We build horizontal feed axes for a large maker of packaging machines, who reopens our prices every year.
We need a closed-loop stepper set: a two-phase motor with encoder, and the mains-fed drive tuned to it.

1. Volume is 10,000 sets a year. The price aim is €170 a set ex works, falling 3% a year.
2. Supply is 120 V AC. The motor holds 8 N m and gives 5.6 N m running slowly. It runs up to 2,000 rpm, where less torque will do.
3. It stops a load of 30 kg cm² from 2,000 rpm in 0.5 s, every 30 s, without tripping.
4. Position feedback resolves 0.1° or finer.
5. Our machine plate follows NEMA 34: four M6 bolts on a 69.6 mm square, tightened from the motor's side, and a 73 mm locating bore. Our pulley needs a 14 mm shaft, 40 mm long, with a 5 mm key 25 mm long.
6. The belt pulls 220 N sideways, 20 mm from the plate. An end load of 50 N must not shift the shaft. Bearings last 20,000 h.
7. The motor reaches at most 150 mm behind the plate. The drive, closed and unplugged, is at most 85 mm wide, 205 mm high and 170 mm deep. It hangs on a flat panel by M5 screws reached from the front. The set weighs at most 6 kg.
8. It works in dry, still air at 40 °C, to IP20, with no fan to service.
9. Our harness has HD-44 control and HD-15 encoder D-subs, 7.5 mm pluggable power terminals, a 4-pole latching power connector at the motor and a 6-pin IEEE 1394-shaped setup plug. Control signals are 5 to 24 V.
10. Fitters read faults and change settings at the drive without a computer. Stray touches must not change them.
11. Nothing has to be held with the power off. The machine's contactor cuts the mains.
12. We expect a maker with machining, sheet metal, moulding, winding, casting, stamping and electronics assembly, and suppliers for extrusions, forgings, magnets, bearings, cables and coatings.

# The design

## What the axis asks for

The hard cases are 8 N m inside an 86 mm frame, a fast stop, and heat in still air.

- **Stop:** at 2,000 rpm (209 rad/s) the 30 kg cm² load holds 66 J and the rotor, at 3.55 kg cm², 8 J. Stopping in 0.5 s takes 1.4 N m, or 294 W at the start.
- **Belt:** the bearing centres lie 10 and 102.5 mm behind the mounting face. The front bearing carries 220 × 122.5 / 92.5 = 291 N, the rear one 71 N.

## Choices that shape the set

| Question | Chosen | Rejected, and why |
|---|---|---|
| Motor body | Bare stator stack between two bells | A 3 mm housing would leave the stator 80 of the 86 mm |
| Rotor | Three magnets, six cores of 11 mm | One magnet with two 33 mm cores starves the gap (below) |
| Half-tooth offset | One sheet shape, with the south-pole cores turned over | Two sheet shapes need two dies |
| Sheet thickness | 0.5 mm, 156 in the stator | 0.35 mm loses less at speed but needs 223 sheets |
| Drive layout | Boards parallel to a side heat sink | Across the back, 85 × 205 mm gives 17,400 mm²; the power board needs about 20,000 |
| Heat sink | One casting with fins, ears, bosses and hooks | An extrusion conducts better, but needs ears and bosses added |

The price aim decides the sheets and the heat sink.

## Getting 8 N m from the gap

The rotor has 50 teeth, so a two-phase step is 360 / 200 = 1.8°. The eight stator poles carry six teeth each.

A magnet ring 50 × 20.2 mm has 1,640 mm² of face. At 1.17 T remanence it can put at most 0.34 T across the 5,570 mm² rim of a 33 mm core. With an 11 mm core the limit is 1.03 T. Hence three groups, with the middle magnet reversed so that like poles face each other between groups.

Over 66 mm of core, 8 N m means 8 / (2π × 0.0269² × 0.066) = 27 kPa of shear at the gap. That needs a narrow gap, here 0.12 mm, so the stacked bore is honed to 54 mm and the bonded rotor is ground to 53.76 mm between centres.

Each pole has 21 turns of 0.9 mm wire, four coils in series. A phase has 84 turns of about 0.2 m, or 0.46 ohm. Both phases at 6 A give off 33 W cold, and about 43 W at 100 °C.

## Holding the rotor in a 0.12 mm gap

Each bell's spigot enters the honed bore with 0.02 mm on diameter. The front pilot is turned from the finished bearing seat.

The belt's 6.6 N m at the front bearing bows the 20 mm shaft between bearings by M L² / (9√3 E I) = 0.002 mm.

Bearings are 6202. The front one carries 291 N from the belt and up to 110 N along the shaft (50 N end load, 60 N preload), equal to about 380 N. With C = 7.65 kN it lasts (7,650 / 380)³ million turns, about 68,000 h at 2,000 rpm before magnetic side pull. No larger or paired bearing is needed unless that pull brings the load above 570 N, the limit for 20,000 h.

They stop on the shaft's own shoulders. A 60 N wave washer pushes the rotor forward, and a selected shim sets 0.3 mm of float behind it. The front bearing takes a pull outward directly.

| Place | Load | Result |
|---|---|---|
| Torque at the keyway | 8 N m | 31 MPa on the 11 mm circle left |
| Shaft bending at the front bearing | 220 N × 30 mm | 20 MPa on 15 mm |
| Stator against twisting | 8 N m | Four M4 screws at 3 kN, friction 0.15, radius 45 mm: 81 N m |

## Reading the angle

A 1,000-line disc gives 4,000 counts, or 0.09° each. Its hub stops on a shaft shoulder, which sets 0.6 mm to the read head's lower jaw. A turned collar on the rear bell centres the encoder board. A moulded guard keeps the loose wires off disc and set screw.

## Where the stopping energy goes

Two 470 µF bus capacitors take 9.5 J between 165 and 218 V. About 64 J remain, or 2.1 W on average. A 100 ohm resistor takes 218² / 100 = 475 W, above the 294 W peak. It is screwed to the heat sink and stands through a window in the power board. The switches are 300 V types. A fuse that cannot break the full bus voltage could start a fire, so the brake's slow 3.15 A fuse is rated for 400 V DC.

## Heat without a fan

Fifteen fins, 31 mm high, show about 0.144 m². Their gaps average only 5.5 mm, where still air takes about 2.7 W/m²K by the parallel-plate formula, so at 40 K of rise they shed 16 W. With 6 A in both phases, four 0.07 ohm switches lose 10 W cold and about 16 W hot, and the resistor adds 2 W. That is 18 W, 2 W too much even before switching loss and the rectifier. Wider fin gaps and switches of lower resistance are needed; neither is in the model yet.

The eight switches lie flat on milled seats under the power board. Their screws are reached through 7 mm holes in it.

## Materials and processes at 10,000 a year

| Pieces | Material | Process and what it asks |
|---|---|---|
| Bells | Aluminium A380 | Die-cast, painted, turned; 0.5 mm stock on machined faces, draft elsewhere |
| Heat sink | Aluminium A380 | Die-cast, milled, tapped; tapered fins |
| Stator and rotor sheets | Electrical steel M400-50A | Stamped; half-sheared pegs lock the stacks |
| Shaft | Stainless steel 303 | Turned, milled, ground; wheel run-out at the core shoulder |
| Encoder hub | Aluminium 6061-T6 | Turned and reamed in one chucking |
| Case, front | PC-ABS V0 | Moulded; slides for windows and barbs |
| Display cover; charge lens | PC; PC V0 | Moulded |
| Slot insulators, outlet hood | PA6-GF30 V0 | Moulded |
| Encoder cover, cable clamp, disc guard | PA6-GF30 | Moulded |
| Keypad; grommet | Silicone; NBR | Pressed in moulds |
| Thermal pads; labels | Silicone; PET | Die-cut |
| Circuit boards | FR4 | Etched and assembled |

Bearings, magnets, key, wave washer, shim, screws, connectors, power devices, resistor and leads are bought.

## Leads, front panel and earth

Short motor leads cost less than sealed sockets on the motor. The hood squeezes a grommet onto the power lead, and a two-screw clamp holds the encoder lead. Motor and drive have M4 earth screws.

A six-digit display and five keys sit behind a hinged, smoked cover. Detents hold it shut or open at 138°.

## Building and servicing it

1. Stack and hone the stator, fit the insulators, wind the poles and solder the junction board and power lead.
2. Bond cores and unmagnetised magnets to the shaft, then grind and wash while no swarf can cling. Magnetise the bare pack, with the coils close round it, before the bearings go on.
3. Seat the stator on the rear bell, guide the rotor in between centres, then add shim, front bell and tie screws.
4. Push the code disc home, slide in the encoder board, then close guard, cover and hood.
5. In the drive, fit pads and resistor, power board, control board, case, front and cover.

The encoder comes out from behind without opening the motor. Once the front is off, pry notches at the hooks release the drive's case.

## Check against the brief

| Need | Verdict |
|---|---|
| 1. Price | Not costed: €170 and the yearly 3% need a priced parts list. Served by 0.5 mm sheets, one rotor sheet for both polarities, the one-piece heat sink and the snap-on case |
| 2. Torque and speed | To be tested. At 2,000 rpm the steel sees 1,667 Hz, where 0.5 mm sheets cost torque; back-EMF is then about 200 V against a 165 V bus, so the firmware must advance the current |
| 3. Stop | Resistor has the capacity; torque at speed to be tested |
| 4. Feedback | Met: 0.09° of 0.1° |
| 5. Plate and pulley | Met: 6.5 mm holes on a 69.6 mm square, 73 mm pilot, shaft 14 × 40 mm, key 5 × 25 mm; 6.2 mm round each bolt axis passes an M6 head and 12 mm washer |
| 6. Shaft loads, life | Belt met: 20 MPa, tripled for notches, is 60 of the 240 MPa that 303 bears in fatigue. 50 N is below the washer's 60 N, but its tolerance and the picked shim leave little margin: to be tested; life 68,000 h by calculation, grease and magnetic pull to be tested |
| 7. Size | Met: motor 136 of 150 mm; drive 84.3 × 184 × 152.6 of 85 × 205 × 170 mm over fins, ears and finger catch; M5 hole and slot clear of fins and case |
| 7. Mass | To be weighed: 5.5 kg by estimate, close to the 6 kg allowed |
| 8. 40 °C, IP20 | Drive and motor to be tested. The drive trips at 80 °C; at continuous full current it misses by calculation, 16 W shed against over 18 W, until fins and switches change. The motor then gives off about 43 W, and its code disc and read head are rated for 100 °C. At that heat its 0.045 m² of skin sheds about 27 W (10 W/m²K); whether the machine plate can take the other 16 W must be asked of the buyer |
| 9. Harness | Connector types met at drive and motor, control inputs isolated for 5 to 24 V; the harness's contact order is still to be had from the buyer |
| 10. Settings | Display and covered keys are there; firmware to be written and tested |
| 11. Power off | Met: no brake fitted |
| 12. Maker | The listed processes cover castings, sheets, mouldings, windings and assembly; sources for bare boards and magnetising are still to be found |

**Accepted weak spots**

- Above 60 N inward, the shaft moves up to 0.3 mm, to a stop.
- Firmware, still to be written, limits braking to 300 J a stop and 10 W on average, so the drive cannot lower loads for long.
- The small supplies are rated for 85 °C, close to the 80 °C trip.

**Open points**

Besides the points left open in the table, two tests hold up release:

- Heat: once fin gaps and switches are changed, the drive must run at full current in 40 °C air without tripping.
- Brake fuse: it and the over-current trip still need proving on a short at 218 V.

design.py (build123d, millimetres) builds the pieces and their assembly, and ends with product, the parts list, where each made piece names the folder of its shop programs. Its other words: bodies: what moves as one, the first standing still; joins: how the copies of a body hold; joints: a tree, each at 0 in the pose drawn; holds_by: the pair that keeps a setting, or hand, or load; stops: copies that meet at the end of a range; cables: drawn only; order: each copy with the way it comes from, and how far; show: about six seconds of the product at work; stands: false if it is held, hung or bolted down; mounted: what a wall, door or bench holds; in_place: wound, tied or threaded where it sits; yearly: how many are made in a year; spec: the ratings, loads, sizes and flows of such a product; drives: what moves each axis; tools: tool points with their payload. Part 1 of 3:

FILE: design.py
"""Closed-loop stepper set: a NEMA 34 hybrid motor with encoder, and its 120 V mains drive."""

import math

from build123d import *


UP = (Align.CENTER, Align.CENTER, Align.MIN)
DOWN = (Align.CENTER, Align.CENTER, Align.MAX)
LEAD_IN = 0.5
BOARD_T = 1.6
M3, M4, M4_CORE = 3, 4, 3.3
M3_CLEAR, M4_CLEAR, M3_BOARD_HOLE = 3.4, 4.5, 3.2
TAPPING_D, TAPPING_PILOT, TAPPING_CLEAR = 2.2, 1.8, 2.5
STOCK = 0.5  # on the faces of a casting that are machined
CAST_DRAFT, CORE_DRAFT, MOULD_DRAFT = 1.5, 3, 1

# ---- Motor. z runs along the shaft from the flange face to the rear, y is up.
FRAME, FLANGE_T, FLANGE_R = 86, 9, 5  # NEMA 34
BOLT_PITCH, BOLT_D = 69.6, 6.5  # NEMA 34
BOLTS = [(x * BOLT_PITCH / 2, y * BOLT_PITCH / 2) for x in (1, -1) for y in (1, -1)]
PILOT_D, PILOT_H, PILOT_CHAMFER = 73, 1.6, 0.3  # NEMA 34
LOBE_R, SCOOP_R = 4.5, 3  # the scoops leave 6.2 round each bolt hole: an M6 head ISO 4762 with its washer
TIE_X, TIE_Y, TIE_L = 24, 38.5, 100
TIES = [(-TIE_X, TIE_Y), (-TIE_Y, -TIE_X), (TIE_X, -TIE_Y), (TIE_Y, TIE_X)]
SPARE_LOBES = [(-x, y) for x, y in TIES]
TIE_POCKET_W, TIE_POCKET_H, TIE_THREAD = 8.4, 4, 12.5
SHEET_T, STATOR_SHEETS = 0.5, 156  # the stack is gauged under load and brought within 0.25 of its height by a sheet more or less
MARK_X, MARK_W, MARK_H = 17, 2, 0.4  # a groove along the stack's top shows that every sheet lies the same way round
STACK_Z, STACK_L, REAR_BELL_L = 17, STATOR_SHEETS * SHEET_T, 18
STACK_END = STACK_Z + STACK_L
REAR_Z = STACK_END + REAR_BELL_L

POLES, POLE_TEETH, ROTOR_TEETH = 8, 6, 50
BORE_D, AIR_GAP, TRUING_STOCK = 54, 0.12, 0.05  # the stacked bore is honed, and the bonded rotor ground between its shaft's centres
POLE_W, SHOE_R, SLOT_FLOOR, SLOT_MOUTH, SLOT_R = 9, 29.6, 37.5, 2.8, 0.5
GROOVE_W, GROOVE_FLOOR_W, GROOVE_H = 2, 1.5, 1.1  # between two teeth
TOOTH_PITCH, HALF_POLE = 360 / ROTOR_TEETH, 180 / POLES
LOCK_D, LOCK_H, ROTOR_LOCK_R = 3, 0.25, 17  # half-sheared pegs that lock sheet to sheet
ROTOR_LOCKS = [(ROTOR_LOCK_R, 0), (0, ROTOR_LOCK_R), (-ROTOR_LOCK_R, 0), (0, -ROTOR_LOCK_R)]
ROTOR_HOLE_D = 11  # between the pegs: they bring the rotor's inertia to 3,550 g cm2
CORES, CORE_SHEETS, MAGNET_D, MAGNET_BORE, MAGNET_T = 6, 22, 50, 20.2, 2
CORE_L = CORE_SHEETS * SHEET_T
SOUTH_CORES = (1, 2, 5)  # turned over about their key, which sets them half a tooth from the north ones
ROTOR_L = CORES * CORE_L + CORES // 2 * MAGNET_T  # the pack is gauged as it grows, and cores with a sheet more or less keep the whole within 0.25
ROTOR_Z = STACK_Z + (STACK_L - ROTOR_L) / 2

BEARING_BORE, BEARING_D, BEARING_W, INNER_RING_D = 15, 35, 11, 21.4  # 6202
BALL_D, BALL_TRACK_D, SHIELD_D, SHIELD_SINK, BEARING_PLAY, BEARING_GRIP = 6, 26.6, 30, 0.4, 0.02, 0.01
SHOULDER_D, SHOULDER_NOSE_D, SHOULDER_L = 24, 20, 4.5  # of the shaft: it stops the pack on one side and the front bearing's inner ring on the other
SEAT_SPARE = 5  # bare seat behind the pack: the rear bearing stops on the shaft, whatever the pack's length
END_FLOAT = 0.3  # a push over 60 N lays the wave washer flat, and the rear bearing's outer ring takes it
WASHER_D, WASHER_BORE, WASHER_T, WASHER_PRESS = 34.6, 29, 0.4, 0.15  # 2 high when free
WASHER_H = WASHER_T + END_FLOAT
SHIM_D, SHIM_BORE, SHIM_T = 34.8, 25, 0.5  # chosen from 0.2 to 0.8 by the gauged stack: it sets end float and disc gap
SEAT_Z, SEAT_END = ROTOR_Z - SHOULDER_L, ROTOR_Z + ROTOR_L + SEAT_SPARE
FRONT_BEARING_Z, WASHER_Z = SEAT_Z - BEARING_W, SEAT_END + BEARING_W
FRONT_SEAT_Z, REAR_SEAT_Z = FRONT_BEARING_Z - SHIM_T, WASHER_Z + WASHER_H

SHAFT_D, SHAFT_OUT, KEY_W, KEY_L, KEYWAY_W, KEYWAY_H = 14, 40, 5, 25, 4.97, 3
CENTRE_D, CENTRE_CONE_D, CENTRE_H = 1.6, 3.2, 3
CORE_SEAT_D, SEAT_CHAMFER, BOND_LINE = 20, 0.3, 0.02  # its end is the shoulder of 19.2 or more that a 6202 asks for
UNDERCUT_W, UNDERCUT_H = 1.5, 0.3  # run-out of the grinding wheel, so that the first core lies flat on its shoulder
CORE_KEYWAY_W, CORE_KEYWAY_H, CORE_KEY_PLAY, CORE_KEY_H, CORE_KEY_R = 4, 2, 0.02, 1.8, 0.3  # every rotor sheet has a key of its own: a core can turn 0.06 degrees each way
NECK_D, STUB_D, STUB_FLAT, STUB_PLAY = 10, 8, 3.5, 0.02
JOURNAL_Z, JOURNAL_END, SHAFT_END = 2, WASHER_Z, REAR_Z + 16
KEY_ANGLE = 45

SPIGOT_H, SPIGOT_CHAMFER, SPIGOT_PLAY = 2, 0.3, 0.02  # each spigot stays 1 clear of the rotor
ROOM_W, ROOM_DIAGONAL, ROOM_D = 38.5, 40, 83
LIGHTENING_D, CORED_UNDER, PILOT_CORE_H = 4.5, 0.4, 7  # cored holes in the lobes, and how far a pilot stays under its drill
FRONT_FLOOR, REAR_FLOOR = 2.5, REAR_Z - 3
HUB_POCKET_IN, HUB_POCKET_OUT, HUB_RIB, HUB_RIBS = 20, 25, 5, 8
FRONT_HOLE_D, REAR_HOLE_D, RELIEF_D, RELIEF_H = 18, 11, 28, 0.5
NOTCH_W, NOTCH_L = 18, 11  # way out for the power lead, 1.5 mm or more from its tracks
MOTOR_EARTH = SPARE_LOBES[1]  # earth screw in the rear face
ENCODER_SCREW_R, ENCODER_THREAD, ENCODER_BOSS_D, ENCODER_BOSS_H = 22.5, 6, 6, 2.5
COVER_SCREWS = [(ENCODER_SCREW_R, 0), (-ENCODER_SCREW_R, 0)]
ENCODER_SCREWS = [(s * ENCODER_SCREW_R / math.sqrt(2), -ENCODER_SCREW_R / math.sqrt(2)) for s in (1, -1)]
ENCODER_REST = (13, 18.5)  # bears the board when its lead is plugged in
REGISTER_W, REGISTER_H = 2, 1.2
COLLAR_D, COLLAR_H, COLLAR_PLAY, COLLAR_CHAMFER = 14, ENCODER_BOSS_H + BOARD_T, 0.1, 0.3  # centres the encoder board on the bearing

LINER_T, LINER_PLAY, LINER_DRAFT, LINER_MOUTH = 1.2, 0.05, 0.5, 3.2
LINER_L, PLATE_T, PLATE_BORE, PLATE_W = STACK_L / 2 - 0.3, 1.2, 56.4, 37.7
RIM_H, LIP_T, LIP_W, PEG_FOOT_D, PEG_D, PEG_H = 7.5, 1.3, 10.6, 2.6, 1.6, 2.4
COIL_IN, COIL_OUT, COIL_BORE_W, COIL_T = 31.3, 35.9, 12.2, 4.8  # 21 turns
WIRE_D, COIL_LEAD_R, COIL_LEAD_PITCH, COIL_LEAD_HOLE = 0.9, 35, 6, 1.1
JUNCTION_D, JUNCTION_Z, TONGUE_W, TONGUE_TOP = 74.4, STACK_END + RIM_H, 14.5, 51.4
POWER_CABLE_D, POWER_CABLE_H, CORE_D, CORE_PITCH, CORE_HOLE = 7, 4.7, 1.8, 3.6, 1.3
POWER_PADS = [(x * CORE_PITCH / 2, FRAME / 2 + POWER_CABLE_H - 0.2 + y * CORE_PITCH / 2) for y in (-1, 1) for x in (1, -1)]

HOOD_W, HOOD_TOP_W, HOOD_H, HOOD_SHOULDER, HOOD_L, HOOD_WALL = 31, 16.5, 12, 7.4, 16, 1.5
HOOD_JAW = 3  # the hood's front wall laps the stator, and clamps the grommet's neck down on it
HOOD_SCREW_X, HOOD_SCREW_Z, HOOD_BOSS_D, HOOD_POCKET_D, HOOD_SEAT = 12.2, 10.2, 9, 6.2, 5.5
NOSE_W, NOSE_H, NOSE_L = 18, 11, 2.5
GROMMET_NECK_W, GROMMET_NECK_H = 10.5, 8.7
GROMMET_COLLAR_W, GROMMET_COLLAR_TOP, GROMMET_COLLAR_DROP, GROMMET_COLLAR_L = 16, 10.3, 2.5, 3  # behind the jaw and the stator's end, all round
GROMMET_SQUEEZE, CLAMP_SQUEEZE = 0.6, 0.8  # on the two leads

COVER_W, COVER_L, COVER_WALL, COVER_R = 62, 23, 2, 3  # across flats
COVER_END = REAR_Z + COVER_L
COVER_POST_D, COVER_POCKET_D, COVER_FOOT_T = 9, 6.2, 3
CLAMP_W, CLAMP_TOP, CLAMP_T, CLAMP_R, CLAMP_SCREW_X, CLAMP_SCREW_Y = 26, 41, 5.5, 2, 8.5, 36
CLAMP_POCKET_D, CLAMP_POCKET_H, CLAMP_GAP, ENCODER_CABLE_D = 5, 3.5, 0.3, 6
PLUG_WAY = 2.3  # the cable's hole is this much longer, behind the clamp, and passes the lead's crimp plug
ENCODER_CABLE_Z = COVER_END - CLAMP_T
HUB_D, HUB_SPIGOT_D, HUB_SPIGOT_L, HUB_CHAMFER, SET_SCREW_Z, SET_SCREW_L = 14, 11, 2, 0.3, SHAFT_END - 3.5, 4
DISC_D, DISC_T = 30, 0.2  # 1,000 lines
ENCODER_BOARD_Z, ENCODER_BOARD_W, ENCODER_SLOT_W, POST_NOTCH_D = REAR_Z + ENCODER_BOSS_H, 53, COLLAR_D + COLLAR_PLAY, 11
HEAD_W, HEAD_IN, HEAD_OUT, HEAD_H, HEAD_JAW, HEAD_SLOT, HEAD_THROAT = 12, 8.5, 21, 8, 3, 1.7, 15.8
DISC_GAP = 0.6  # with the hub home on the shaft's shoulder; the rest of the slot takes the end float
DISC_Z = ENCODER_BOARD_Z + BOARD_T + HEAD_JAW + DISC_GAP
HUB_Z = DISC_Z + DISC_T - HUB_SPIGOT_L
HEAD_PINS = [((k - 1.5) * 2.54, -19) for k in range(4)]
HEAD_PEGS, HEAD_PEG_D, HEAD_PEG_PLAY = [(4.5, -10.5), (-4.5, -10.5)], 1.5, 0.04  # they place the head on its board
ENCODER_SOCKET_AT, ENCODER_POLES, ENCODER_PITCH = (19.5, 11), 6, 1.25
ENCODER_PINS = [(ENCODER_SOCKET_AT[0], ENCODER_SOCKET_AT[1] + (2.5 - k) * ENCODER_PITCH) for k in range(ENCODER_POLES)]
GUARD_Z, GUARD_WALL, GUARD_GAP, GUARD_PLAY = ENCODER_BOARD_Z + BOARD_T, 1.2, 1, 0.3  # a cap shuts disc, hub and set screw off from the wires
GUARD_DRUM_D, GUARD_DOME_D, GUARD_EAR_D, GUARD_EAR_T = 32.2, 17.6, 7, 1.5  # inside, round the disc and round the set screw
SIGNAL_D, SLACK_X, SLACK_Y, SLACK_R = 0.9, -8, 14, 6  # the wires' slack lies over the guard's step

# ---- Plugs. z is the way they go in.
DSUB_SCREWS = {15: 24.99, 44: 47.04}  # IEC 60807-3, shell sizes E and B
DSUB_FLANGE_L = {15: 30.8, 44: 53}
DSUB_SHELL_L = {15: 16.3, 44: 38.4}
DSUB_ROWS, DSUB_ROW_SHIFTS = {15: (5, 5, 5), 44: (15, 15, 14)}, (0, -0.5, 0)
DSUB_FIRST = {15: 4.32, 44: 15.53}  # from the middle to contact 1
MALE, FEMALE = 1, -1
DSUB_FLANGE_W, DSUB_FLANGE_T, DSUB_SHELL_W, DSUB_SHELL_H, DSUB_SKIN = 12.5, 0.8, 7.9, 6, 0.45
DSUB_PITCH, DSUB_ROW_PITCH, DSUB_PIN_D, DSUB_ANGLE = 2.29, 1.98, 0.76, 10
DSUB_ROOT_R, DIMPLE_D, DIMPLE_H, DIMPLE_PITCH, DIMPLES = 0.6, 1.4, 0.25, 3.5, 3
UNC_D, UNC_PITCH = 2.84, 0.635  # 4-40 UNC
PLUG_COLLAR, PLUG_BODY = (33, 14.4, 4), (18, 13, 33)
PLUG_TAIL_D, PLUG_TAIL_L, PLUG_RIB_PITCH = 11, 12, 3
THUMB_D, THUMB_L, THUMB_GRIP_L, THUMB_TIP = 6.6, 34, 18, 5.5
SHELL_SIZE, SHELL_EAR_L, SHELL_SCREW_X = (16, 12, 18), 6, 5.3
POWER_PLUG, POWER_NOSE_L, POWER_PITCH = (10, 9.8, 12), 9, 4.2

# ---- Drive. x runs to the right from the case's left side, y back from the front, z up from the case's bottom.
DRIVE_W, DRIVE_D, DRIVE_H, EDGE_CHAMFER = 53, 150, 175, 2
BEZEL_D, SEAM, WALL = 18, 0.2, 2
SINK_T, BACK_T, BACK_DRAFT, BACK_OUT_DRAFT, EAR_W, EAR_TOP, FOOT_H, EAR_R = 4, 4.5, 1.3, 0.7, 20, 170, 9, 2
FIXING_D, TOP_FIXING = 5.5, (-15, 164)  # for M5
FOOT_FIXING = (43, -6)  # a slot, open below: an M5 pan head, its washer and a bit holder clear the case
FINS, FIN_Y, FIN_PITCH, FIN_H, FIN_ROOT, FIN_TIP = 15, 26, 8, 31, 3.3, 1.6
FIN_FOOT, FIN_TOP, FIN_TIP_TOP, FIN_R, FIN_ROOT_R = 1.5, 161, 152.5, 4, 0.6  # the tops slope clear of the upper M5 screw and its bit holder
EJECTOR_D, EJECTOR_ZS, EJECTOR_EVERY = 5.5, (15.5, 79.5, 143.5), 2
LUG_W, LUG_Y, LUG_T, LUG_FOOT, LUG_TOP, NOTCH_PLAY = 18, 3.5, 6.5, 0.5, 9.2, 0.4
EARTH_SCREWS, EARTH_THREAD, EARTH_WASHER_D, EARTH_WASHER_T = [(4.6, 5), (13.4, 5)], 9.5, 8, 0.5
HOOK_YS, HOOK_W, HOOK_X, HOOK_T, HOOK_BACK, BARB_X, BARB_L, BARB_W, BARB_H = (41, 118), 10, 14.5, 2.5, 2.1, 10.2, 2.8, 6, 1
PRY_W, PRY_H = 2, 0.7  # a notch in the base's edge at each hook lets a blade under the case
FET_SEAT_X, BRIDGE_SEAT_X, PAD_T = 7.5, 5, 0.5  # the milled seats of the power devices
FET_YS, FET_LOW_Z, FET_HIGH_Z, BRIDGE_AT = (46, 70, 94, 118), 44, 97, (94, 140)  # between two fins each
FET_ROWS, FET_ROW_Y = ((FET_HIGH_Z, 0), (FET_LOW_Z, 180)), sum(FET_YS) / len(FET_YS)  # high and low switches, legs toward each other
RAIL_L, RAIL_BODY, RAIL_TAB = 88, 14, 6  # a row's seat: its length, and how far it reaches from the screws
FET_SEATS = [(FET_ROW_Y - RAIL_L / 2, FET_ROW_Y + RAIL_L / 2, *zs) for zs in ((FET_HIGH_Z - RAIL_BODY, FET_HIGH_Z + RAIL_TAB), (FET_LOW_Z - RAIL_TAB, FET_LOW_Z + RAIL_BODY))]
BRIDGE_SEAT = (81, 107, 124, 146)  # y0, y1, z0, z1
BRAKE_AT, BRAKE_SEAT_X = (50, BRIDGE_AT[1]), BRIDGE_SEAT_X  # the brake resistor lies on heat paste, far from capacitors, supplies and comparators
BRAKE_L, BRAKE_W, BRAKE_H, BRAKE_BODY_W, BRAKE_FOOT_T, BRAKE_RIB_PITCH = 50, 29, 15.5, 15, 2.5, 2.4
BRAKE_HOLES = [(s * 39.7 / 2, s * 21.4 / 2) for s in (1, -1)]
BRAKE_SEAT = (BRAKE_AT[0] - BRAKE_L / 2 - 2, BRAKE_AT[0] + BRAKE_L / 2 + 2, BRAKE_AT[1] - BRAKE_W / 2 - 0.5, BRAKE_AT[1] + BRAKE_W / 2 + 0.5)
BRAKE_WINDOW = (22, 85, 130, 150)  # in the power board, for the resistor and its leads: y0, y1, z0, z1
BRAKE_LEAD_D, BRAKE_LEAD_BOW, BRAKE_LEAD_ZS = 1.6, 6, (BRAKE_AT[1] + 2.5, BRAKE_AT[1] - 2.5)
BRAKE_SOCKET_AT, BRAKE_PITCH, BRAKE_PLUG_H, BRAKE_PIN_W, BRAKE_PIN_HOLE = (93.5, 151), 3.96, 16.5, 1.14, 1.7
BRAKE_PINS = [(BRAKE_SOCKET_AT[0] + s * BRAKE_PITCH / 2, BRAKE_SOCKET_AT[1]) for s in (-1, 1)]
SEATS = [*[(seat, FET_SEAT_X) for seat in FET_SEATS], (BRIDGE_SEAT, BRIDGE_SEAT_X), (BRAKE_SEAT, BRAKE_SEAT_X)]
FET_SIZE, FET_TAB_L, FET_TAB_T, FET_HOLE_AT = (10.2, 15.9, 4.7), 6.7, 2.6, 3.3  # TO-220F
FET_LEGS = [(-2.54, -15.6), (0, -18.1), (2.54, -15.6)]  # gate, drain, source: bent 3 or more from the body, and 13 long at most
BRIDGE_SIZE, BRIDGE_HOLE_AT = (22, 18.5, 3.5), 3.7  # GBU
BRIDGE_LEGS = [((k - 1.5) * 5.08, -18.5) for k in range(4)]
FET_LEG_W, FET_LEG_HOLE, BRIDGE_LEG_W, BRIDGE_LEG_HOLE, LEG_T = 0.8, 1.2, 1.15, 1.6, 0.5
PIN_W, PIN_HOLE, FINE_PIN_W, FINE_HOLE, PIN_OUT = 0.64, 1, 0.4, 0.7, 1.2
ACCESS_D, BOSS_D, BOSS_THREAD = 7, 7, 7
STANDOFF_L, STANDOFF_AF, STANDOFF_STUD = 28, 5.5, 6
STANDOFFS = [(26, 18), (26, 84), (34, 160), (84, 18), (84, 160)]
POWER_SCREWS = [(112, 18), (126, 164)]
POWER_X = 15
CONTROL_X, BRAKE_PLUG_X = POWER_X + BOARD_T + STANDOFF_L, POWER_X + BOARD_T + BRAKE_PLUG_H
POWER_BOARD, CONTROL_BOARD, DISPLAY_ROOM = (5, 144.5, 13, 169), (6, 92, 7, 166), (15.3, 125)  # y0, y1, z0, z1
CONTROL_FOOT = (24, 4.5)
HEADER_PITCH, HEADER_END, HEADER_H, HEADER_Y, HEADER_L, HEADER_PIN_Y, HEADER_PIN, HEADER_HOLE = 7.5, 4.1, 8.5, 0.5, 12, 14.5, 1.2, 1.8
MAINS_Z, MAINS_POLES, MOTOR_Z, MOTOR_POLES = 92.7, 5, 43.3, 6
STACK_AT, STACK_POLES, INCH_PITCH, SOCKET_H, STRIP_H = (58, 17.5), 10, 2.54, 8.5, 2.5
DSUB_Y, DSUB_X, DSUB_BODY_L, DSUB_PIN_Y, DSUB_PEG_D = 5.2, 38.3, 11, 11.5, 3.2
DSUB_ZS = {15: 20.8, 44: 64.7}
JACK_AF, JACK_L, JACK_STUD = 4.75, 5, 4.5
SERIAL_Z, SERIAL_SIZE, SERIAL_Y, SERIAL_CORNER = 97.5, (12.6, 6.6, 16), 1.5, 2.2  # IEEE 1394 shell
SERIAL_PINS = [(19 + 2 * (k % 2), SERIAL_Z + (k // 2 - 1) * 2) for k in range(6)]

CASE_WALL, CASE_EDGE_WALL, CASE_ROOT_WALL = 2.2, 1.8, 2.4
CASE_X, CASE_Y, CASE_END = SINK_T + SEAM, BEZEL_D + SEAM, DRIVE_D - BACK_T - SEAM
RIB_PITCH, FLUTE_R, FLUTE_H, RIB_Y, RIBS, RIB_X, RECESS_H = 3, 3, 0.2, 22, 41, 7.5, 0.4
HOOK_LAND_W, HOOK_LAND_X, CATCH_LAND_X = 14, 18, 34  # the flutes stop short of the hooks and of the catch
FRAME_RIB_YS, FRAME_RIB_T, SIDE_RIB_T, SIDE_RIB_H = (30, 70, 94, 142), 1.1, 1.3, 3  # inside the case, on either side of each hook
PEG_OUT, PEG_IN, PEG_TIP_X, PEG_RAMP, PEG_RAMP_L = 2.2, 4.6, 0.3, 1.2, 1.6  # the ribs end in pegs, which keep the walls down on the hooks
PEG_WINDOW_W, PEG_PLAY = 3, 0.1
FINGER_ZS, FINGER_END = (25, 70, 115), 22  # ribs of the front that bear the case's side
TONGUE_X, BEZEL_TONGUE_W, BEZEL_TONGUE_T, CATCH_Y, CATCH_L, CATCH_W = 26, 12, 1.6, 23, 1.6, 9.6
RATING_LABEL, LABEL_MARGIN, LABEL_T = (22, 84, 44, 129), 1.5, 0.1
MODEL_LABEL_SIZE, MODEL_LABEL_Z = (22, 8), 142

LID_T, LID_Z, LID_TOP, LID_R, LID_ARM_W, LID_ARM_Z, LID_ROOT_R, LID_PLAY = 2.4, 128, 167, 3, 5.5, 163, 0.6, 0.3
LID_EDGE_R, LID_BLEND_R = 1.2, 4
PIVOT_Y, PIVOT_Z, PIVOT_R, PIVOT_D, PIVOT_L = 11, 171.2, 3.4, 3, 1.8
DETENT_H, DETENT_TIP, DETENT_FLANK, DETENT_R, DETENT_PLAY = 0.8, 0.2, 50, 3.2, 0.03  # a rib beside each pivot drops 0.5 into grooves of the front
LID_HELD, LID_OPEN = 138, 141  # the second groove, and the stop
GRIP_SIZE = (11.5, 2.6, 3)
PANEL_Y, SLOPE_Z, SLOPE_Y, FRONT_CHAMFER = 3, 168.5, 9.5, 1.5
PRESS_MARK, PRESS_MARK_Y = (7, 5), 13
HEADER_WINDOW_X, HEADER_WINDOW_PLAY, SMILE = (2.1, 15.6), 0.4, 0.7
LENS_W, LENS_H, LENS_Z, LENS_FLANGE, LENS_FLANGE_T = 9.6, 2.2, 70, (11, 4), 1
WELL_X, WELL_H, WELL_WALL, WELL_LEDGE, WELL_PLAY = (29.3, 47.3), 3.8, 1.5, 2.4, 3
PORT_SIZE, PORT_R, KNOCKOUT_Z, SMALL_PORT, SMALL_PORT_AT, KNOCKOUT_GAP, KNOCKOUT_TIE = (14.4, 8.4), 2, 107.8, (5.4, 8.6), (42.6, 118.6), 1, 1.2
DIGITS, DIGIT_PITCH, DISPLAY_SIZE, DISPLAY_Z, DISPLAY_Y = 6, 6.2, (39, 11, 6), 160, 11
DISPLAY_BOARD, DISPLAY_BOSS_D = (5.5, 47.5, 130, 167), 4.4
DISPLAY_PINS = [(DRIVE_W / 2 + (k - 3) * INCH_PITCH, DISPLAY_Z + s * 3.81) for s in (-1, 1) for k in range(7)]
KEY_PITCH, KEY_ZS, KEY_D, KEY_HOLE, KEY_OUT, MAT_T, MAT_W, SWITCH_H, NIB_GAP = 10.5, (147.5, 137), 6.6, 7, 0.3, 1, 9.4, 4.3, 0.25
KEYS = [(DRIVE_W / 2 + k * KEY_PITCH, KEY_ZS[0]) for k in (-1, 0, 1)] + [(DRIVE_W / 2 + k * KEY_PITCH, KEY_ZS[1]) for k in (-0.5, 0.5)]
DISPLAY_SCREWS = [(8.3, 135), (44, 135), (8.3, KEY_ZS[0])]  # the fourth corner bears on its connector
MAT_FEET = [(DRIVE_W / 2 + k * KEY_PITCH, KEY_ZS[0]) for k in (-0.5, 0.5)] + [(DRIVE_W / 2, KEY_ZS[1])]
LINK_X, LINK_Z, LINK_POLES, LINK_PIN_Y = CONTROL_X - INCH_PITCH / 2, 146, 6, 25.2
LINK_ZS = [LINK_Z + (k - (LINK_POLES - 1) / 2) * INCH_PITCH for k in range(LINK_POLES)]


def tan(degrees):
    return math.tan(math.radians(degrees))


def turned(point, degrees):
    v = Vector(*point).rotate(Axis.Z, degrees)
    return v.X, v.Y


def outline(points, radius=0):
    """A face through the corners, counter-clockwise."""
    if sum(a[0] * b[1] - a[1] * b[0] for a, b in zip(points, [*points[1:], points[0]])) < 0:
        points = points[::-1]
    with BuildSketch() as sketch:
        Polygon(*points, align=None)
        if radius:
            fillet(sketch.vertices(), radius)
    return sketch.sketch


def patch(u0, u1, v0, v1, radius=0):
    return outline([(u0, v0), (u1, v0), (u1, v1), (u0, v1)], radius)


def octagon(apothem, radius=0):
    return outline([turned((apothem / math.cos(math.radians(HALF_POLE)), 0), HALF_POLE * (2 * k + 1)) for k in range(POLES)], radius)


def discs(points, d):
    with BuildSketch() as sketch:
        with Locations(*points):
            Circle(d / 2)
    return sketch.sketch


def squares(points, w):
    with BuildSketch() as sketch:
        with Locations(*points):
            Rectangle(w, w)
    return sketch.sketch


def at_x(x):
    """Sketch plane with u along y and v along z; it faces +x."""
    return Plane.YZ.offset(x)


def at_y(y):
    """Sketch plane with u along x and v along z; it faces -y."""
    return Plane.XZ.offset(-y)


def at_z(z):
    return Plane.XY.offset(z)


# ================================================================ Motor


def body_outline():
    """The motor's section: a square whose corners are scooped out for the mounting bolts."""
    lobe = TIE_X + LOBE_R
    waist = FRAME / math.sqrt(2) - lobe  # the yoke is as thick at the scoops as at the sides
    corner = [(FRAME / 2, lobe), (waist, lobe), (lobe, waist), (lobe, FRAME / 2)]
    with BuildSketch() as sketch:
        add(outline([turned(at, turn) for turn in range(0, 360, 90) for at in corner]))
        fillet([v for v in sketch.vertices() if max(abs(v.X), abs(v.Y)) > BOLT_PITCH / 2], LOBE_R)
        fillet([v for v in sketch.vertices() if max(abs(v.X), abs(v.Y)) < BOLT_PITCH / 2], SCOOP_R)
    return sketch.sketch


def stator_outline():
    with BuildSketch() as sketch:
        add(body_outline())
        with Locations((MARK_X, FRAME / 2)):
            Trapezoid(MARK_W, MARK_H, 30, rotation=180, align=(Align.CENTER, Align.MIN), mode=Mode.SUBTRACT)
    return sketch.sketch


def slot_corners(inset=0):
    """Half of a winding slot that lies about +x: behind the shoe, at the pole's root, in the yoke's corner."""
    c, s = math.cos(math.radians(HALF_POLE)), math.sin(math.radians(HALF_POLE))
    shoe, side, floor = SHOE_R + inset, POLE_W / 2 + inset, SLOT_FLOOR - inset
    return [(shoe, (shoe * s - side) / c), (floor * c + side * s, floor * s - side * c), (floor / c, 0)]


def mirrored(half):
    return half + [(x, -y) for x, y in half[::-1] if y]


def slot_outline():
    with BuildSketch() as sketch:
        add(outline(mirrored(slot_corners()), SLOT_R))
        add(patch(BORE_D / 2 - 2, SHOE_R + 1, -SLOT_MOUTH / 2, SLOT_MOUTH / 2))
    return sketch.sketch


def groove(radius, way):
    """The gap between two teeth, cut outward (1) or inward (-1) from that radius."""
    flare = (GROOVE_W - GROOVE_FLOOR_W) / 2
    return outline(mirrored([(radius - way * GROOVE_H, GROOVE_W / 2 + flare), (radius + way * GROOVE_H, GROOVE_FLOOR_W / 2)]))


def stator_bore(stock=0):
    with BuildSketch() as sketch:
        Circle(BORE_D / 2 - stock)
        with PolarLocations(0, POLES):
            with PolarLocations(0, POLE_TEETH - 1, -TOOTH_PITCH * (POLE_TEETH - 2) / 2, TOOTH_PITCH * (POLE_TEETH - 1)):
                add(groove(BORE_D / 2, 1))
    return sketch.sketch


def stator_face():
    with BuildSketch() as sketch:
        add(stator_outline())
        add(stator_bore(), mode=Mode.SUBTRACT)
        with PolarLocations(0, POLES, HALF_POLE):
            add(slot_outline(), mode=Mode.SUBTRACT)
        add(discs(TIES, M4_CLEAR), mode=Mode.SUBTRACT)
    return sketch.sketch


def rotor_rim(stock=0):
    with BuildSketch() as sketch:
        Circle(BORE_D / 2 - AIR_GAP + stock)
        with PolarLocations(0, ROTOR_TEETH, 90 + TOOTH_PITCH / 4):
            add(groove(BORE_D / 2 - AIR_GAP, -1), mode=Mode.SUBTRACT)
    return sketch.sketch


def rotor_bore():
    half = (CORE_KEYWAY_W - CORE_KEY_PLAY) / 2
    with BuildSketch() as sketch:
        Circle(CORE_SEAT_D / 2 + BOND_LINE)
        add(patch(-half, half, CORE_SEAT_D / 2 - CORE_KEY_H, CORE_SEAT_D, CORE_KEY_R), mode=Mode.SUBTRACT)
    return sketch.sketch


ROTOR_HOLES = [turned(lock, 45) for lock in ROTOR_LOCKS]


def rotor_face():
    with BuildSketch() as sketch:
        add(rotor_rim())
        add(rotor_bore(), mode=Mode.SUBTRACT)
        add(discs(ROTOR_HOLES, ROTOR_HOLE_D), mode=Mode.SUBTRACT)
    return sketch.sketch


def lamination(face, locks, last):
    """One sheet of a stack. Its pegs sit in the pits of the next; the last sheet has holes for them."""
    with BuildPart() as sheet:
        extrude(face, SHEET_T)
        extrude(discs(locks, LOCK_D), SHEET_T if last else LOCK_H, mode=Mode.SUBTRACT)
        if not last:
            extrude(at_z(SHEET_T) * discs(locks, LOCK_D), LOCK_H)
    return sheet.part


def make_stator_lamination():
    return lamination(stator_face(), SPARE_LOBES, last=False)


def make_stator_end_lamination():
    return lamination(stator_face(), SPARE_LOBES, last=True)


def make_rotor_lamination():
    return lamination(rotor_face(), ROTOR_LOCKS, last=False)


def make_rotor_end_lamination():
    return lamination(rotor_face(), ROTOR_LOCKS, last=True)


def ring(d, bore, length):
    with BuildPart() as part:
        Cylinder(d / 2, length, align=UP)
        Cylinder(bore / 2, length, align=UP, mode=Mode.SUBTRACT)
    return part.part


def make_magnet():
    return ring(MAGNET_D, MAGNET_BORE, MAGNET_T)


def make_shim():
    return ring(SHIM_D, SHIM_BORE, SHIM_T)


def shaft_profile():
    """Radius and z of the shaft's corners, from the output end to the encoder end."""
    out, journal, seat, neck, stub, c = SHAFT_D / 2, (BEARING_BORE + BEARING_GRIP) / 2, CORE_SEAT_D / 2, NECK_D / 2, (STUB_D - STUB_PLAY) / 2, LEAD_IN
    nose, shoulder = SHOULDER_NOSE_D / 2, SHOULDER_D / 2
    return [(out - c, -SHAFT_OUT), (out, c - SHAFT_OUT), (out, JOURNAL_Z), (journal, JOURNAL_Z + 1), (journal, SEAT_Z), (nose, SEAT_Z), (shoulder, SEAT_Z + shoulder - nose),
            (shoulder, ROTOR_Z), (seat - UNDERCUT_H, ROTOR_Z), (seat - UNDERCUT_H, ROTOR_Z + UNDERCUT_W), (seat, ROTOR_Z + UNDERCUT_W),
            (seat, SEAT_END - SEAT_CHAMFER), (seat - SEAT_CHAMFER, SEAT_END), (journal, SEAT_END), (journal, JOURNAL_END - c), (journal - c, JOURNAL_END),
            (neck, JOURNAL_END), (neck, HUB_Z), (stub, HUB_Z), (stub, SHAFT_END - c), (stub - c, SHAFT_END)]


def centre_hole():
    cone = (CENTRE_CONE_D - CENTRE_D) / 2 / tan(30)
    return [(0, CENTRE_H + CENTRE_D / 2 / tan(59)), (CENTRE_D / 2, CENTRE_H), (CENTRE_D / 2, cone), (CENTRE_CONE_D / 2, 0)]


def key_outline(width):
    with BuildSketch() as sketch:
        add(patch(-width / 2, width / 2, 0, KEY_L - width / 2))
        add(discs([(0, KEY_L - width / 2)], width))
    return sketch.sketch


def make_shaft():
    front = [(r, depth - SHAFT_OUT) for r, depth in centre_hole()]
    rear = [(r, SHAFT_END - depth) for r, depth in centre_hole()[::-1]]
    with BuildPart() as shaft:
        revolve(Plane.XZ * outline(front + shaft_profile() + rear), Axis.Z)
        extrude(Pos(0, 0, -SHAFT_OUT) * (at_y(SHAFT_D / 2) * key_outline(KEYWAY_W)), KEYWAY_H, mode=Mode.SUBTRACT)
        with BuildSketch(at_y(CORE_SEAT_D / 2 - CORE_KEYWAY_H)):  # keyway of the cores, open to the rear
            with Locations((0, (ROTOR_Z + SEAT_END) / 2)):
                SlotCenterToCenter(SEAT_END - ROTOR_Z, CORE_KEYWAY_W, rotation=90)
        extrude(amount=-SHOULDER_D, mode=Mode.SUBTRACT)
        extrude(at_y(STUB_FLAT) * patch(-STUB_D, STUB_D, SET_SCREW_Z - M3, SHAFT_END), -STUB_D, mode=Mode.SUBTRACT)  # for the set screw
    return shaft.part


def make_key():
    with BuildPart() as key:
        extrude(key_outline(KEY_W), KEY_W)
        chamfer(key.edges().group_by(Axis.Z)[-1] + key.edges().group_by(Axis.Z)[0], 0.2)
    return key.part


def make_bearing_inner_ring():
    with BuildPart() as inner:
        add(ring(INNER_RING_D, BEARING_BORE, BEARING_W))
        with Locations((0, 0, BEARING_W / 2)):  # raceway
            Torus(BALL_TRACK_D / 2, BALL_D / 2 + BEARING_PLAY, mode=Mode.SUBTRACT)
    return inner.part


def make_bearing_outer_ring():
    with BuildPart() as outer:
        add(ring(BEARING_D, INNER_RING_D + 0.1, BEARING_W))
        chamfer(outer.edges().filter_by(GeomType.CIRCLE).group_by(SortBy.RADIUS)[-1], 0.3)
        with Locations((0, 0, 0), (0, 0, BEARING_W)):
            Cylinder(SHIELD_D / 2, 2 * SHIELD_SINK, mode=Mode.SUBTRACT)
        with Locations((0, 0, BEARING_W / 2)):  # the balls
            Torus(BALL_TRACK_D / 2, BALL_D / 2)
    return outer.part


def wave(radius):
    turns, rise = [math.radians(10 * k) for k in range(36)], (WASHER_H - WASHER_T) / 2 + WASHER_PRESS
    return Edge.make_spline([(radius * math.cos(a), radius * math.sin(a), rise + rise * math.cos(3 * a)) for a in turns], periodic=True)


def make_wave_washer():
    with BuildPart() as washer:
        extrude(Face.make_surface_from_curves(wave(WASHER_BORE / 2), wave(WASHER_D / 2)), WASHER_T, dir=(0, 0, 1))
    return washer.part


def hub_pockets():
    with BuildSketch() as sketch:
        Circle(HUB_POCKET_OUT)
        Circle(HUB_POCKET_IN, mode=Mode.SUBTRACT)
        with PolarLocations(HUB_POCKET_OUT, HUB_RIBS):
            Rectangle(HUB_POCKET_OUT, HUB_RIB, mode=Mode.SUBTRACT)
        fillet(sketch.vertices(), 1.8)
    return sketch.sketch


def room_outline(grow=0):
    with BuildSketch() as sketch:
        Circle(ROOM_D / 2 + grow)
        for half, turn in ((ROOM_W, 0), (ROOM_DIAGONAL, 45)):
            Rectangle(2 * (half + grow), 2 * (half + grow), rotation=turn, mode=Mode.INTERSECT)
    return sketch.sketch


def bell_room(face, floor, seat_floor, way):
    """What the die's core leaves hollow in a bell: the room of the coil ends, and the seat and pockets of the bearing hub. way points from the stator into the bell."""
    mouth, hub_top = face - way * STOCK, face - way * (SPIGOT_H + STOCK)
    hub_r, hub_h, seat_h = BORE_D / 2 + STOCK, abs(floor - hub_top), abs(seat_floor - hub_top) - STOCK
    with BuildPart() as room:
        extrude(at_z(mouth) * room_outline(), way * abs(floor - mouth), taper=CORE_DRAFT)
        extrude(at_z(mouth) * room_outline(), -way * (SPIGOT_H + 1))
        revolve(Plane.XZ * outline([(0, hub_top), (hub_r, hub_top), (hub_r + hub_h * tan(CORE_DRAFT - 1), floor), (0, floor)]), Axis.Z, mode=Mode.SUBTRACT)
        extrude(at_z(hub_top) * hub_pockets(), way * hub_h, taper=CORE_DRAFT)
        extrude(at_z(hub_top) * discs([(0, 0)], BEARING_D - STOCK), way * seat_h, taper=CORE_DRAFT - 1)
    return room.part


def bell_cuts(face, seat_floor, way):
    """What the lathe takes off a bell's inner side: stator face, spigot, and the bearing seat with a relief for the inner ring."""
    spigot, seat, top, past = (BORE_D - SPIGOT_PLAY) / 2, (BEARING_D + BEARING_PLAY) / 2, face - way * SPIGOT_H, face - way * (SPIGOT_H + 2 * STOCK)
    return Plane.XZ * outline([(0, past), (FRAME, past), (FRAME, face), (spigot, face), (spigot, top + way * SPIGOT_CHAMFER), (spigot - SPIGOT_CHAMFER, top), (seat + LEAD_IN, top),
                               (seat, top + way * LEAD_IN), (seat, seat_floor), (RELIEF_D / 2, seat_floor), (RELIEF_D / 2, seat_floor + way * RELIEF_H), (0, seat_floor + way * RELIEF_H)])


def tie_pockets():
    with BuildSketch() as sketch:
        with PolarLocations(0, len(TIES)):
            with Locations((-TIE_X, TIE_Y + TIE_POCKET_W / 2)):
                SlotCenterToCenter(TIE_POCKET_W, TIE_POCKET_W, rotation=90)
    return sketch.sketch


def front_bell_casting():
    with BuildPart() as bell:
        with BuildSketch(at_z(FLANGE_T)):
            RectangleRounded(FRAME, FRAME, FLANGE_R)
        extrude(amount=-FLANGE_T - STOCK, taper=CAST_DRAFT)
        extrude(at_z(FLANGE_T) * body_outline(), STACK_Z + STOCK - FLANGE_T, taper=CAST_DRAFT)
        with Locations((0, 0, -PILOT_H)):
            Cylinder(PILOT_D / 2 + STOCK, PILOT_H, align=UP)
        with Locations((0, 0, STACK_Z)):
            Cylinder(ROOM_W - 1, SPIGOT_H + STOCK, align=UP)
        add(bell_room(STACK_Z, FRONT_FLOOR, FRONT_SEAT_Z, -1), mode=Mode.SUBTRACT)
        extrude(at_z(FRONT_FLOOR) * (discs(TIES, TIE_POCKET_W + 2 * WALL) & room_outline()), TIE_POCKET_H, taper=CORE_DRAFT)  # wall round the screws' pockets
        extrude(at_z(TIE_POCKET_H) * tie_pockets(), -TIE_POCKET_H - STOCK, taper=-CORE_DRAFT, mode=Mode.SUBTRACT)
        extrude(at_z(STACK_Z + STOCK) * discs(SPARE_LOBES, LIGHTENING_D), FRONT_FLOOR - STACK_Z - STOCK, taper=CAST_DRAFT, mode=Mode.SUBTRACT)
        extrude(at_z(STACK_Z + STOCK) * discs(TIES, M4_CLEAR - CORED_UNDER), TIE_POCKET_H - STACK_Z - STOCK, taper=CAST_DRAFT, mode=Mode.SUBTRACT)
        extrude(at_z(-STOCK) * discs(BOLTS, BOLT_D - CORED_UNDER), FLANGE_T + STOCK, taper=CAST_DRAFT, mode=Mode.SUBTRACT)
    return bell.part


def make_front_bell():
    pilot = PILOT_D / 2
    with BuildPart() as bell:
        add(front_bell_casting())
        revolve(Plane.XZ * outline([(pilot - PILOT_CHAMFER, -PILOT_H), (pilot, PILOT_CHAMFER - PILOT_H), (pilot, 0), (FRAME, 0), (FRAME, -PILOT_H)]), Axis.Z, mode=Mode.SUBTRACT)
        revolve(bell_cuts(STACK_Z, FRONT_SEAT_Z, -1), Axis.Z, mode=Mode.SUBTRACT)
        Hole(FRONT_HOLE_D / 2)
        with Locations(Plane(origin=(0, 0, 0), z_dir=(0, 0, -1))):
            with Locations(*BOLTS):
                CounterSinkHole(BOLT_D / 2, BOLT_D / 2 + LEAD_IN, counter_sink_angle=90)
        with Locations(*TIES):
            Hole(M4_CLEAR / 2)
    return bell.part


HOOD_ON_BELL = Location((0, FRAME / 2 - STOCK * tan(CAST_DRAFT), STACK_END), (CAST_DRAFT, 0, 0)) * Pos(0, 0, -HOOD_JAW)  # the hood lies on the bell's drafted top
HOOD_SCREWS = [(s * HOOD_SCREW_X, HOOD_SCREW_Z) for s in (1, -1)]


def rear_bell_casting():
    inside = COVER_W / 2 - COVER_WALL - SEAM
    with BuildPart() as bell:
        extrude(at_z(STACK_END - STOCK) * body_outline(), REAR_BELL_L + STOCK, taper=CAST_DRAFT)
        with Locations((0, 0, STACK_END)):
            Cylinder(ROOM_W - 1, SPIGOT_H + STOCK, align=DOWN)
        add(bell_room(STACK_END, REAR_FLOOR, REAR_SEAT_Z, 1), mode=Mode.SUBTRACT)
        extrude(at_z(STACK_END - STOCK) * patch(-NOTCH_W / 2, NOTCH_W / 2, ROOM_W - 3, FRAME / 2 + 3), NOTCH_L + STOCK, taper=CORE_DRAFT, mode=Mode.SUBTRACT)
        extrude(at_z(STACK_END - STOCK) * discs([at for at in SPARE_LOBES if at != MOTOR_EARTH], LIGHTENING_D - 1), TIE_THREAD + 1, taper=CAST_DRAFT, mode=Mode.SUBTRACT)
        for z, way in ((STACK_END - STOCK, 1), (REAR_Z, -1)):
            extrude(at_z(z) * discs(TIES, M4_CORE - CORED_UNDER), way * PILOT_CORE_H, taper=CAST_DRAFT, mode=Mode.SUBTRACT)
        with BuildSketch(at_z(REAR_Z)):  # register for the encoder cover
            add(octagon(inside, COVER_R))
            add(octagon(inside - REGISTER_W, COVER_R), mode=Mode.SUBTRACT)
            add(discs(COVER_SCREWS, POST_NOTCH_D + 2), mode=Mode.SUBTRACT)
        extrude(amount=REGISTER_H)
        extrude(at_z(REAR_Z) * discs([*ENCODER_SCREWS, ENCODER_REST], ENCODER_BOSS_D), ENCODER_BOSS_H + STOCK, taper=CORE_DRAFT)
        extrude(at_z(REAR_Z) * discs([(0, 0)], COLLAR_D + 3 * STOCK), COLLAR_H + STOCK, taper=CORE_DRAFT)
        extrude(at_z(REAR_SEAT_Z - STOCK) * discs([(0, 0)], REAR_HOLE_D - 2 * STOCK), REAR_Z + WALL - REAR_SEAT_Z + STOCK, taper=CORE_DRAFT, mode=Mode.SUBTRACT)
    return bell.part


def tapped(d, pitch, thread, drilled):
    """A blind tapped hole along +z from its mouth."""
    core = (d - pitch) / 2
    with BuildPart() as hole:
        revolve(Plane.XZ * outline([(0, 0), (d / 2, 0), (d / 2, thread), (core, thread), (core, drilled), (0, drilled + core / tan(59))]), Axis.Z)
    return hole.part


def make_rear_bell():
    collar, top, c = COLLAR_D / 2, REAR_Z + COLLAR_H, COLLAR_CHAMFER
    with BuildPart() as bell:
        add(rear_bell_casting())
        revolve(bell_cuts(STACK_END, REAR_SEAT_Z, 1), Axis.Z, mode=Mode.SUBTRACT)
        revolve(Plane.XZ * outline([(0, top), (collar - c, top), (collar, top - c), (collar, ENCODER_BOARD_Z), (FRAME, ENCODER_BOARD_Z), (FRAME, top + 1), (0, top + 1)]), Axis.Z, mode=Mode.SUBTRACT)
        with Locations((0, 0, REAR_Z)):
            Hole(REAR_HOLE_D / 2)
        extrude(at_z(STACK_END) * discs(TIES, M4_CORE), REAR_BELL_L, mode=Mode.SUBTRACT)
        extrude(at_z(STACK_END) * discs(TIES, M4), TIE_THREAD, mode=Mode.SUBTRACT)
        with Locations(*[(x, y, REAR_Z) for x, y in COVER_SCREWS], *[(x, y, ENCODER_BOARD_Z) for x, y in ENCODER_SCREWS]):
            add(tapped(M3, 0.5, ENCODER_THREAD, ENCODER_THREAD + 1.5), rotation=(180, 0, 0), mode=Mode.SUBTRACT)
        with Locations((*MOTOR_EARTH, REAR_Z)):
            add(tapped(M4, 0.7, EARTH_THREAD, EARTH_THREAD + 1.5), rotation=(180, 0, 0), mode=Mode.SUBTRACT)
        extrude(HOOD_ON_BELL * (at_y(1) * discs(HOOD_SCREWS, M3)), FRAME / 2 - ROOM_W + 4, mode=Mode.SUBTRACT)
    return bell.part


def liner_prism(inset):
    """A winding slot, inset from its walls and drawn in by the liner's draft."""
    with BuildPart() as prism:
        extrude(outline(mirrored(slot_corners(inset))), -LINER_L, taper=LINER_DRAFT)
    return prism.part

def make_slot_insulator():
    window = outline(mirrored([(PLATE_BORE / 2 - 2, LINER_MOUTH / 2), (SHOE_R + LINER_PLAY + LINER_T, LINER_MOUTH / 2), *slot_corners(LINER_PLAY + LINER_T)]))
    with BuildPart() as liner:
        add(liner_prism(LINER_PLAY))
        add(liner_prism(LINER_PLAY + LINER_T), mode=Mode.SUBTRACT)
        extrude(patch(SHOE_R - 1, SHOE_R + 2 * LINER_T, -LINER_MOUTH / 2, LINER_MOUTH / 2), -LINER_L, taper=-LINER_DRAFT, mode=Mode.SUBTRACT)
    with BuildPart() as insulator:
        with BuildSketch():  # plate on the stack's end
            add(octagon(PLATE_W))
            Circle(PLATE_BORE / 2, mode=Mode.SUBTRACT)
            with PolarLocations(0, POLES, HALF_POLE):
                add(window, mode=Mode.SUBTRACT)
        extrude(amount=PLATE_T)
        with PolarLocations(0, POLES, HALF_POLE):
            add(liner.part)
        with BuildSketch(at_z(PLATE_T)):  # rim and lips that keep the coil ends in
            add(octagon(PLATE_W))
            add(octagon(SLOT_FLOOR - LINER_PLAY - LINER_T), mode=Mode.SUBTRACT)
            with PolarLocations(SHOE_R + LIP_T / 2, POLES):
                Rectangle(LIP_T, LIP_W)
        extrude(amount=RIM_H - PLATE_T, taper=LINER_DRAFT)
        with PolarLocations(SHOE_R, POLES // 2, 2 * HALF_POLE):  # pegs for the junction board
            Cone(PEG_FOOT_D / 2, PEG_FOOT_D / 2 - 0.1, RIM_H, align=UP)
            with Locations((0, 0, RIM_H)):
                Cone(PEG_D / 2, PEG_D / 2 - 0.1, PEG_H, align=UP)
    return insulator.part


COIL_LEADS = [(COIL_LEAD_R, s * COIL_LEAD_PITCH / 2) for s in (-1, 1)]


def make_coil():
    with BuildPart() as coil:
        with BuildSketch(at_x(COIL_IN)):
            with Locations((0, STACK_L / 2)):
                RectangleRounded(COIL_BORE_W + 2 * COIL_T, STACK_L + 2 * (PLATE_T + COIL_T), COIL_T)
                Rectangle(COIL_BORE_W, STACK_L + 2 * PLATE_T, mode=Mode.SUBTRACT)
        extrude(amount=COIL_OUT - COIL_IN)
        extrude(at_z(STACK_L + PLATE_T + COIL_T) * discs(COIL_LEADS, WIRE_D), RIM_H + BOARD_T + PIN_OUT - PLATE_T - COIL_T)
    return coil.part


def junction_outline():
    with BuildSketch() as sketch:
        Circle(JUNCTION_D / 2)
        add(patch(-TONGUE_W / 2, TONGUE_W / 2, SHOE_R, TONGUE_TOP, 1))
        Circle(SHOE_R, mode=Mode.SUBTRACT)
        with PolarLocations(SHOE_R, POLES // 2, 2 * HALF_POLE):
            Circle(PEG_D / 2 + 0.1, mode=Mode.SUBTRACT)
    return sketch.sketch


def board(face, *holes):
    """A bare circuit board with groups of holes, each (points, diameter)."""
    with BuildPart() as part:
        with BuildSketch():
            add(face)
            for points, d in holes:
                add(discs(points, d), mode=Mode.SUBTRACT)
        extrude(amount=BOARD_T)
    return part.part


def make_junction_board():
    leads = [turned(lead, k * 2 * HALF_POLE) for k in range(POLES) for lead in COIL_LEADS]
    return board(junction_outline(), (leads, COIL_LEAD_HOLE), (POWER_PADS, CORE_HOLE))


def arch(width, height):
    with BuildSketch() as sketch:
        add(patch(-width / 2, width / 2, 0, height - width / 2))
        add(discs([(0, height - width / 2)], width))
        add(patch(-width, width, 0, height), mode=Mode.INTERSECT)
    return sketch.sketch


def hood_body(inset):
    """The hood's shape, inset from its outer faces: y up from the bell, z to the rear."""
    half, top, lean = HOOD_W / 2 - inset, HOOD_H - inset, tan(MOULD_DRAFT)
    low, front = (-1, HOOD_JAW) if inset else (0, 0)
    section = [(half - lean * low, low), (half - lean * HOOD_SHOULDER, HOOD_SHOULDER - inset / 2), (HOOD_TOP_W / 2 - inset / 3, top)]
    with BuildPart() as body:
        extrude(outline(section + [(-x, y) for x, y in section[::-1]]), HOOD_L)
        extrude(at_x(0) * outline([(low, front + lean * low), (top, front + lean * top), (top, HOOD_L - inset - lean * top), (low, HOOD_L - inset - lean * low)]), HOOD_W, both=True, mode=Mode.INTERSECT)
    return body.part


def hood_notches(width):
    """Round-ended notches from the hood's sides to its two screws."""
    with BuildSketch() as sketch:
        with Locations(*[(x + math.copysign(width / 2, x), z) for x, z in HOOD_SCREWS]):
            SlotCenterToCenter(width, width)
    return sketch.sketch


def make_outlet_hood():
    with BuildPart() as room:
        add(hood_body(HOOD_WALL))
        extrude(at_y(-1) * hood_notches(HOOD_BOSS_D), -HOOD_H, taper=-MOULD_DRAFT, mode=Mode.SUBTRACT)
    with BuildPart() as hood:
        add(hood_body(0))
        add(room.part, mode=Mode.SUBTRACT)
        extrude(at_y(HOOD_SEAT) * hood_notches(HOOD_POCKET_D), -HOOD_H, taper=-MOULD_DRAFT, mode=Mode.SUBTRACT)
        extrude(at_y(HOOD_SEAT) * discs(HOOD_SCREWS, M3_CLEAR), HOOD_SEAT, taper=-MOULD_DRAFT, mode=Mode.SUBTRACT)
        extrude(arch(GROMMET_NECK_W, GROMMET_NECK_H), HOOD_JAW + 1, mode=Mode.SUBTRACT)
    return hood.part


def make_grommet():
    with BuildPart() as grommet:
        extrude(arch(NOSE_W, NOSE_H), -NOSE_L)
        extrude(arch(GROMMET_NECK_W + GROMMET_SQUEEZE, GROMMET_NECK_H + GROMMET_SQUEEZE), HOOD_JAW)  # hood and stator squeeze this neck onto the cable
        extrude(at_z(HOOD_JAW) * patch(-GROMMET_COLLAR_W / 2, GROMMET_COLLAR_W / 2, -GROMMET_COLLAR_DROP, GROMMET_COLLAR_TOP, 2), GROMMET_COLLAR_L)
        with Locations((0, POWER_CABLE_H)):
            Hole(POWER_CABLE_D / 2)
    return grommet.part


def make_encoder_hub():
    bore, spigot, c = STUB_D / 2, HUB_SPIGOT_D / 2, HUB_CHAMFER
    shoulder = HUB_Z + HUB_SPIGOT_L
    with BuildPart() as hub:
        revolve(Plane.XZ * outline([(bore + c, HUB_Z), (spigot - c, HUB_Z), (spigot, HUB_Z + c), (spigot, shoulder), (HUB_D / 2, shoulder),
                                    (HUB_D / 2, SHAFT_END - c), (HUB_D / 2 - c, SHAFT_END), (bore, SHAFT_END), (bore, HUB_Z + c)]), Axis.Z)
        extrude(at_y(HUB_D / 2) * discs([(0, SET_SCREW_Z)], M3), HUB_D / 2, mode=Mode.SUBTRACT)
    return hub.part


def make_code_disc():
    return ring(DISC_D, HUB_SPIGOT_D + 2 * BOND_LINE, DISC_T)


def encoder_outline():
    with BuildSketch() as sketch:
        add(octagon(ENCODER_BOARD_W / 2))
        with Locations((0, ENCODER_BOARD_W / 2)):  # it slides in along the bell's collar, and stops on it
            SlotCenterToCenter(ENCODER_BOARD_W, ENCODER_SLOT_W, rotation=90, mode=Mode.SUBTRACT)
        chamfer([v for v in sketch.vertices().group_by(Axis.Y)[-1] if abs(v.X) < ENCODER_SLOT_W / 2 + 0.1], 1)
        for x, y in COVER_SCREWS:
            with Locations((x + math.copysign(POST_NOTCH_D / 2, x), y)):
                SlotCenterToCenter(POST_NOTCH_D, POST_NOTCH_D, mode=Mode.SUBTRACT)
    return sketch.sketch


def make_encoder_board():
    return board(encoder_outline(), (ENCODER_SCREWS, M3_BOARD_HOLE), (HEAD_PEGS, HEAD_PEG_D), (HEAD_PINS, FINE_HOLE), (ENCODER_PINS, FINE_HOLE))


def make_read_head():
    with BuildPart() as head:
        extrude(patch(-HEAD_W / 2, HEAD_W / 2, -HEAD_OUT, -HEAD_IN, 1), HEAD_H)
        extrude(at_z(HEAD_JAW) * patch(-HEAD_W, HEAD_W, -HEAD_THROAT, 0), HEAD_SLOT, mode=Mode.SUBTRACT)
        extrude(squares(HEAD_PINS, FINE_PIN_W), -BOARD_T - 0.8)
        extrude(discs(HEAD_PEGS, HEAD_PEG_D - HEAD_PEG_PLAY), -BOARD_T)
    return head.part


def make_encoder_socket():
    length, width, height = (ENCODER_POLES + 1.4) * ENCODER_PITCH, 3.2, 4.2
    with BuildPart() as socket:
        with Locations(ENCODER_SOCKET_AT):
            Box(width, length, height, align=UP)
            with Locations((0, 0, height)):  # the crimp plug, keyed by its rib
                Box(width - 0.8, length - 1.4, 1.2, align=UP)
        extrude(squares(ENCODER_PINS, FINE_PIN_W), -BOARD_T - 0.8)
    return socket.part


def guard_body(grow):
    """The room in the disc guard, or its outside: a drum over the disc and a dome over the hub."""
    with BuildPart() as body:
        for d, height in ((GUARD_DRUM_D, HEAD_H + GUARD_PLAY), (GUARD_DOME_D, SHAFT_END + END_FLOAT + GUARD_GAP - GUARD_Z)):
            extrude(at_z(GUARD_Z) * discs([(0, 0)], d + 2 * grow), height + grow, taper=MOULD_DRAFT)
        fillet(body.edges().filter_by(GeomType.CIRCLE).group_by(Axis.Z)[-1], GUARD_PLAY + grow)
    return body.part


def head_notch():
    """Where the read head passes the guard's wall."""
    with BuildPart() as notch:
        extrude(at_z(GUARD_Z) * patch(-HEAD_W / 2 - GUARD_PLAY, HEAD_W / 2 + GUARD_PLAY, -HEAD_OUT, -HEAD_IN), HEAD_H + GUARD_PLAY, taper=MOULD_DRAFT)
    return notch.part
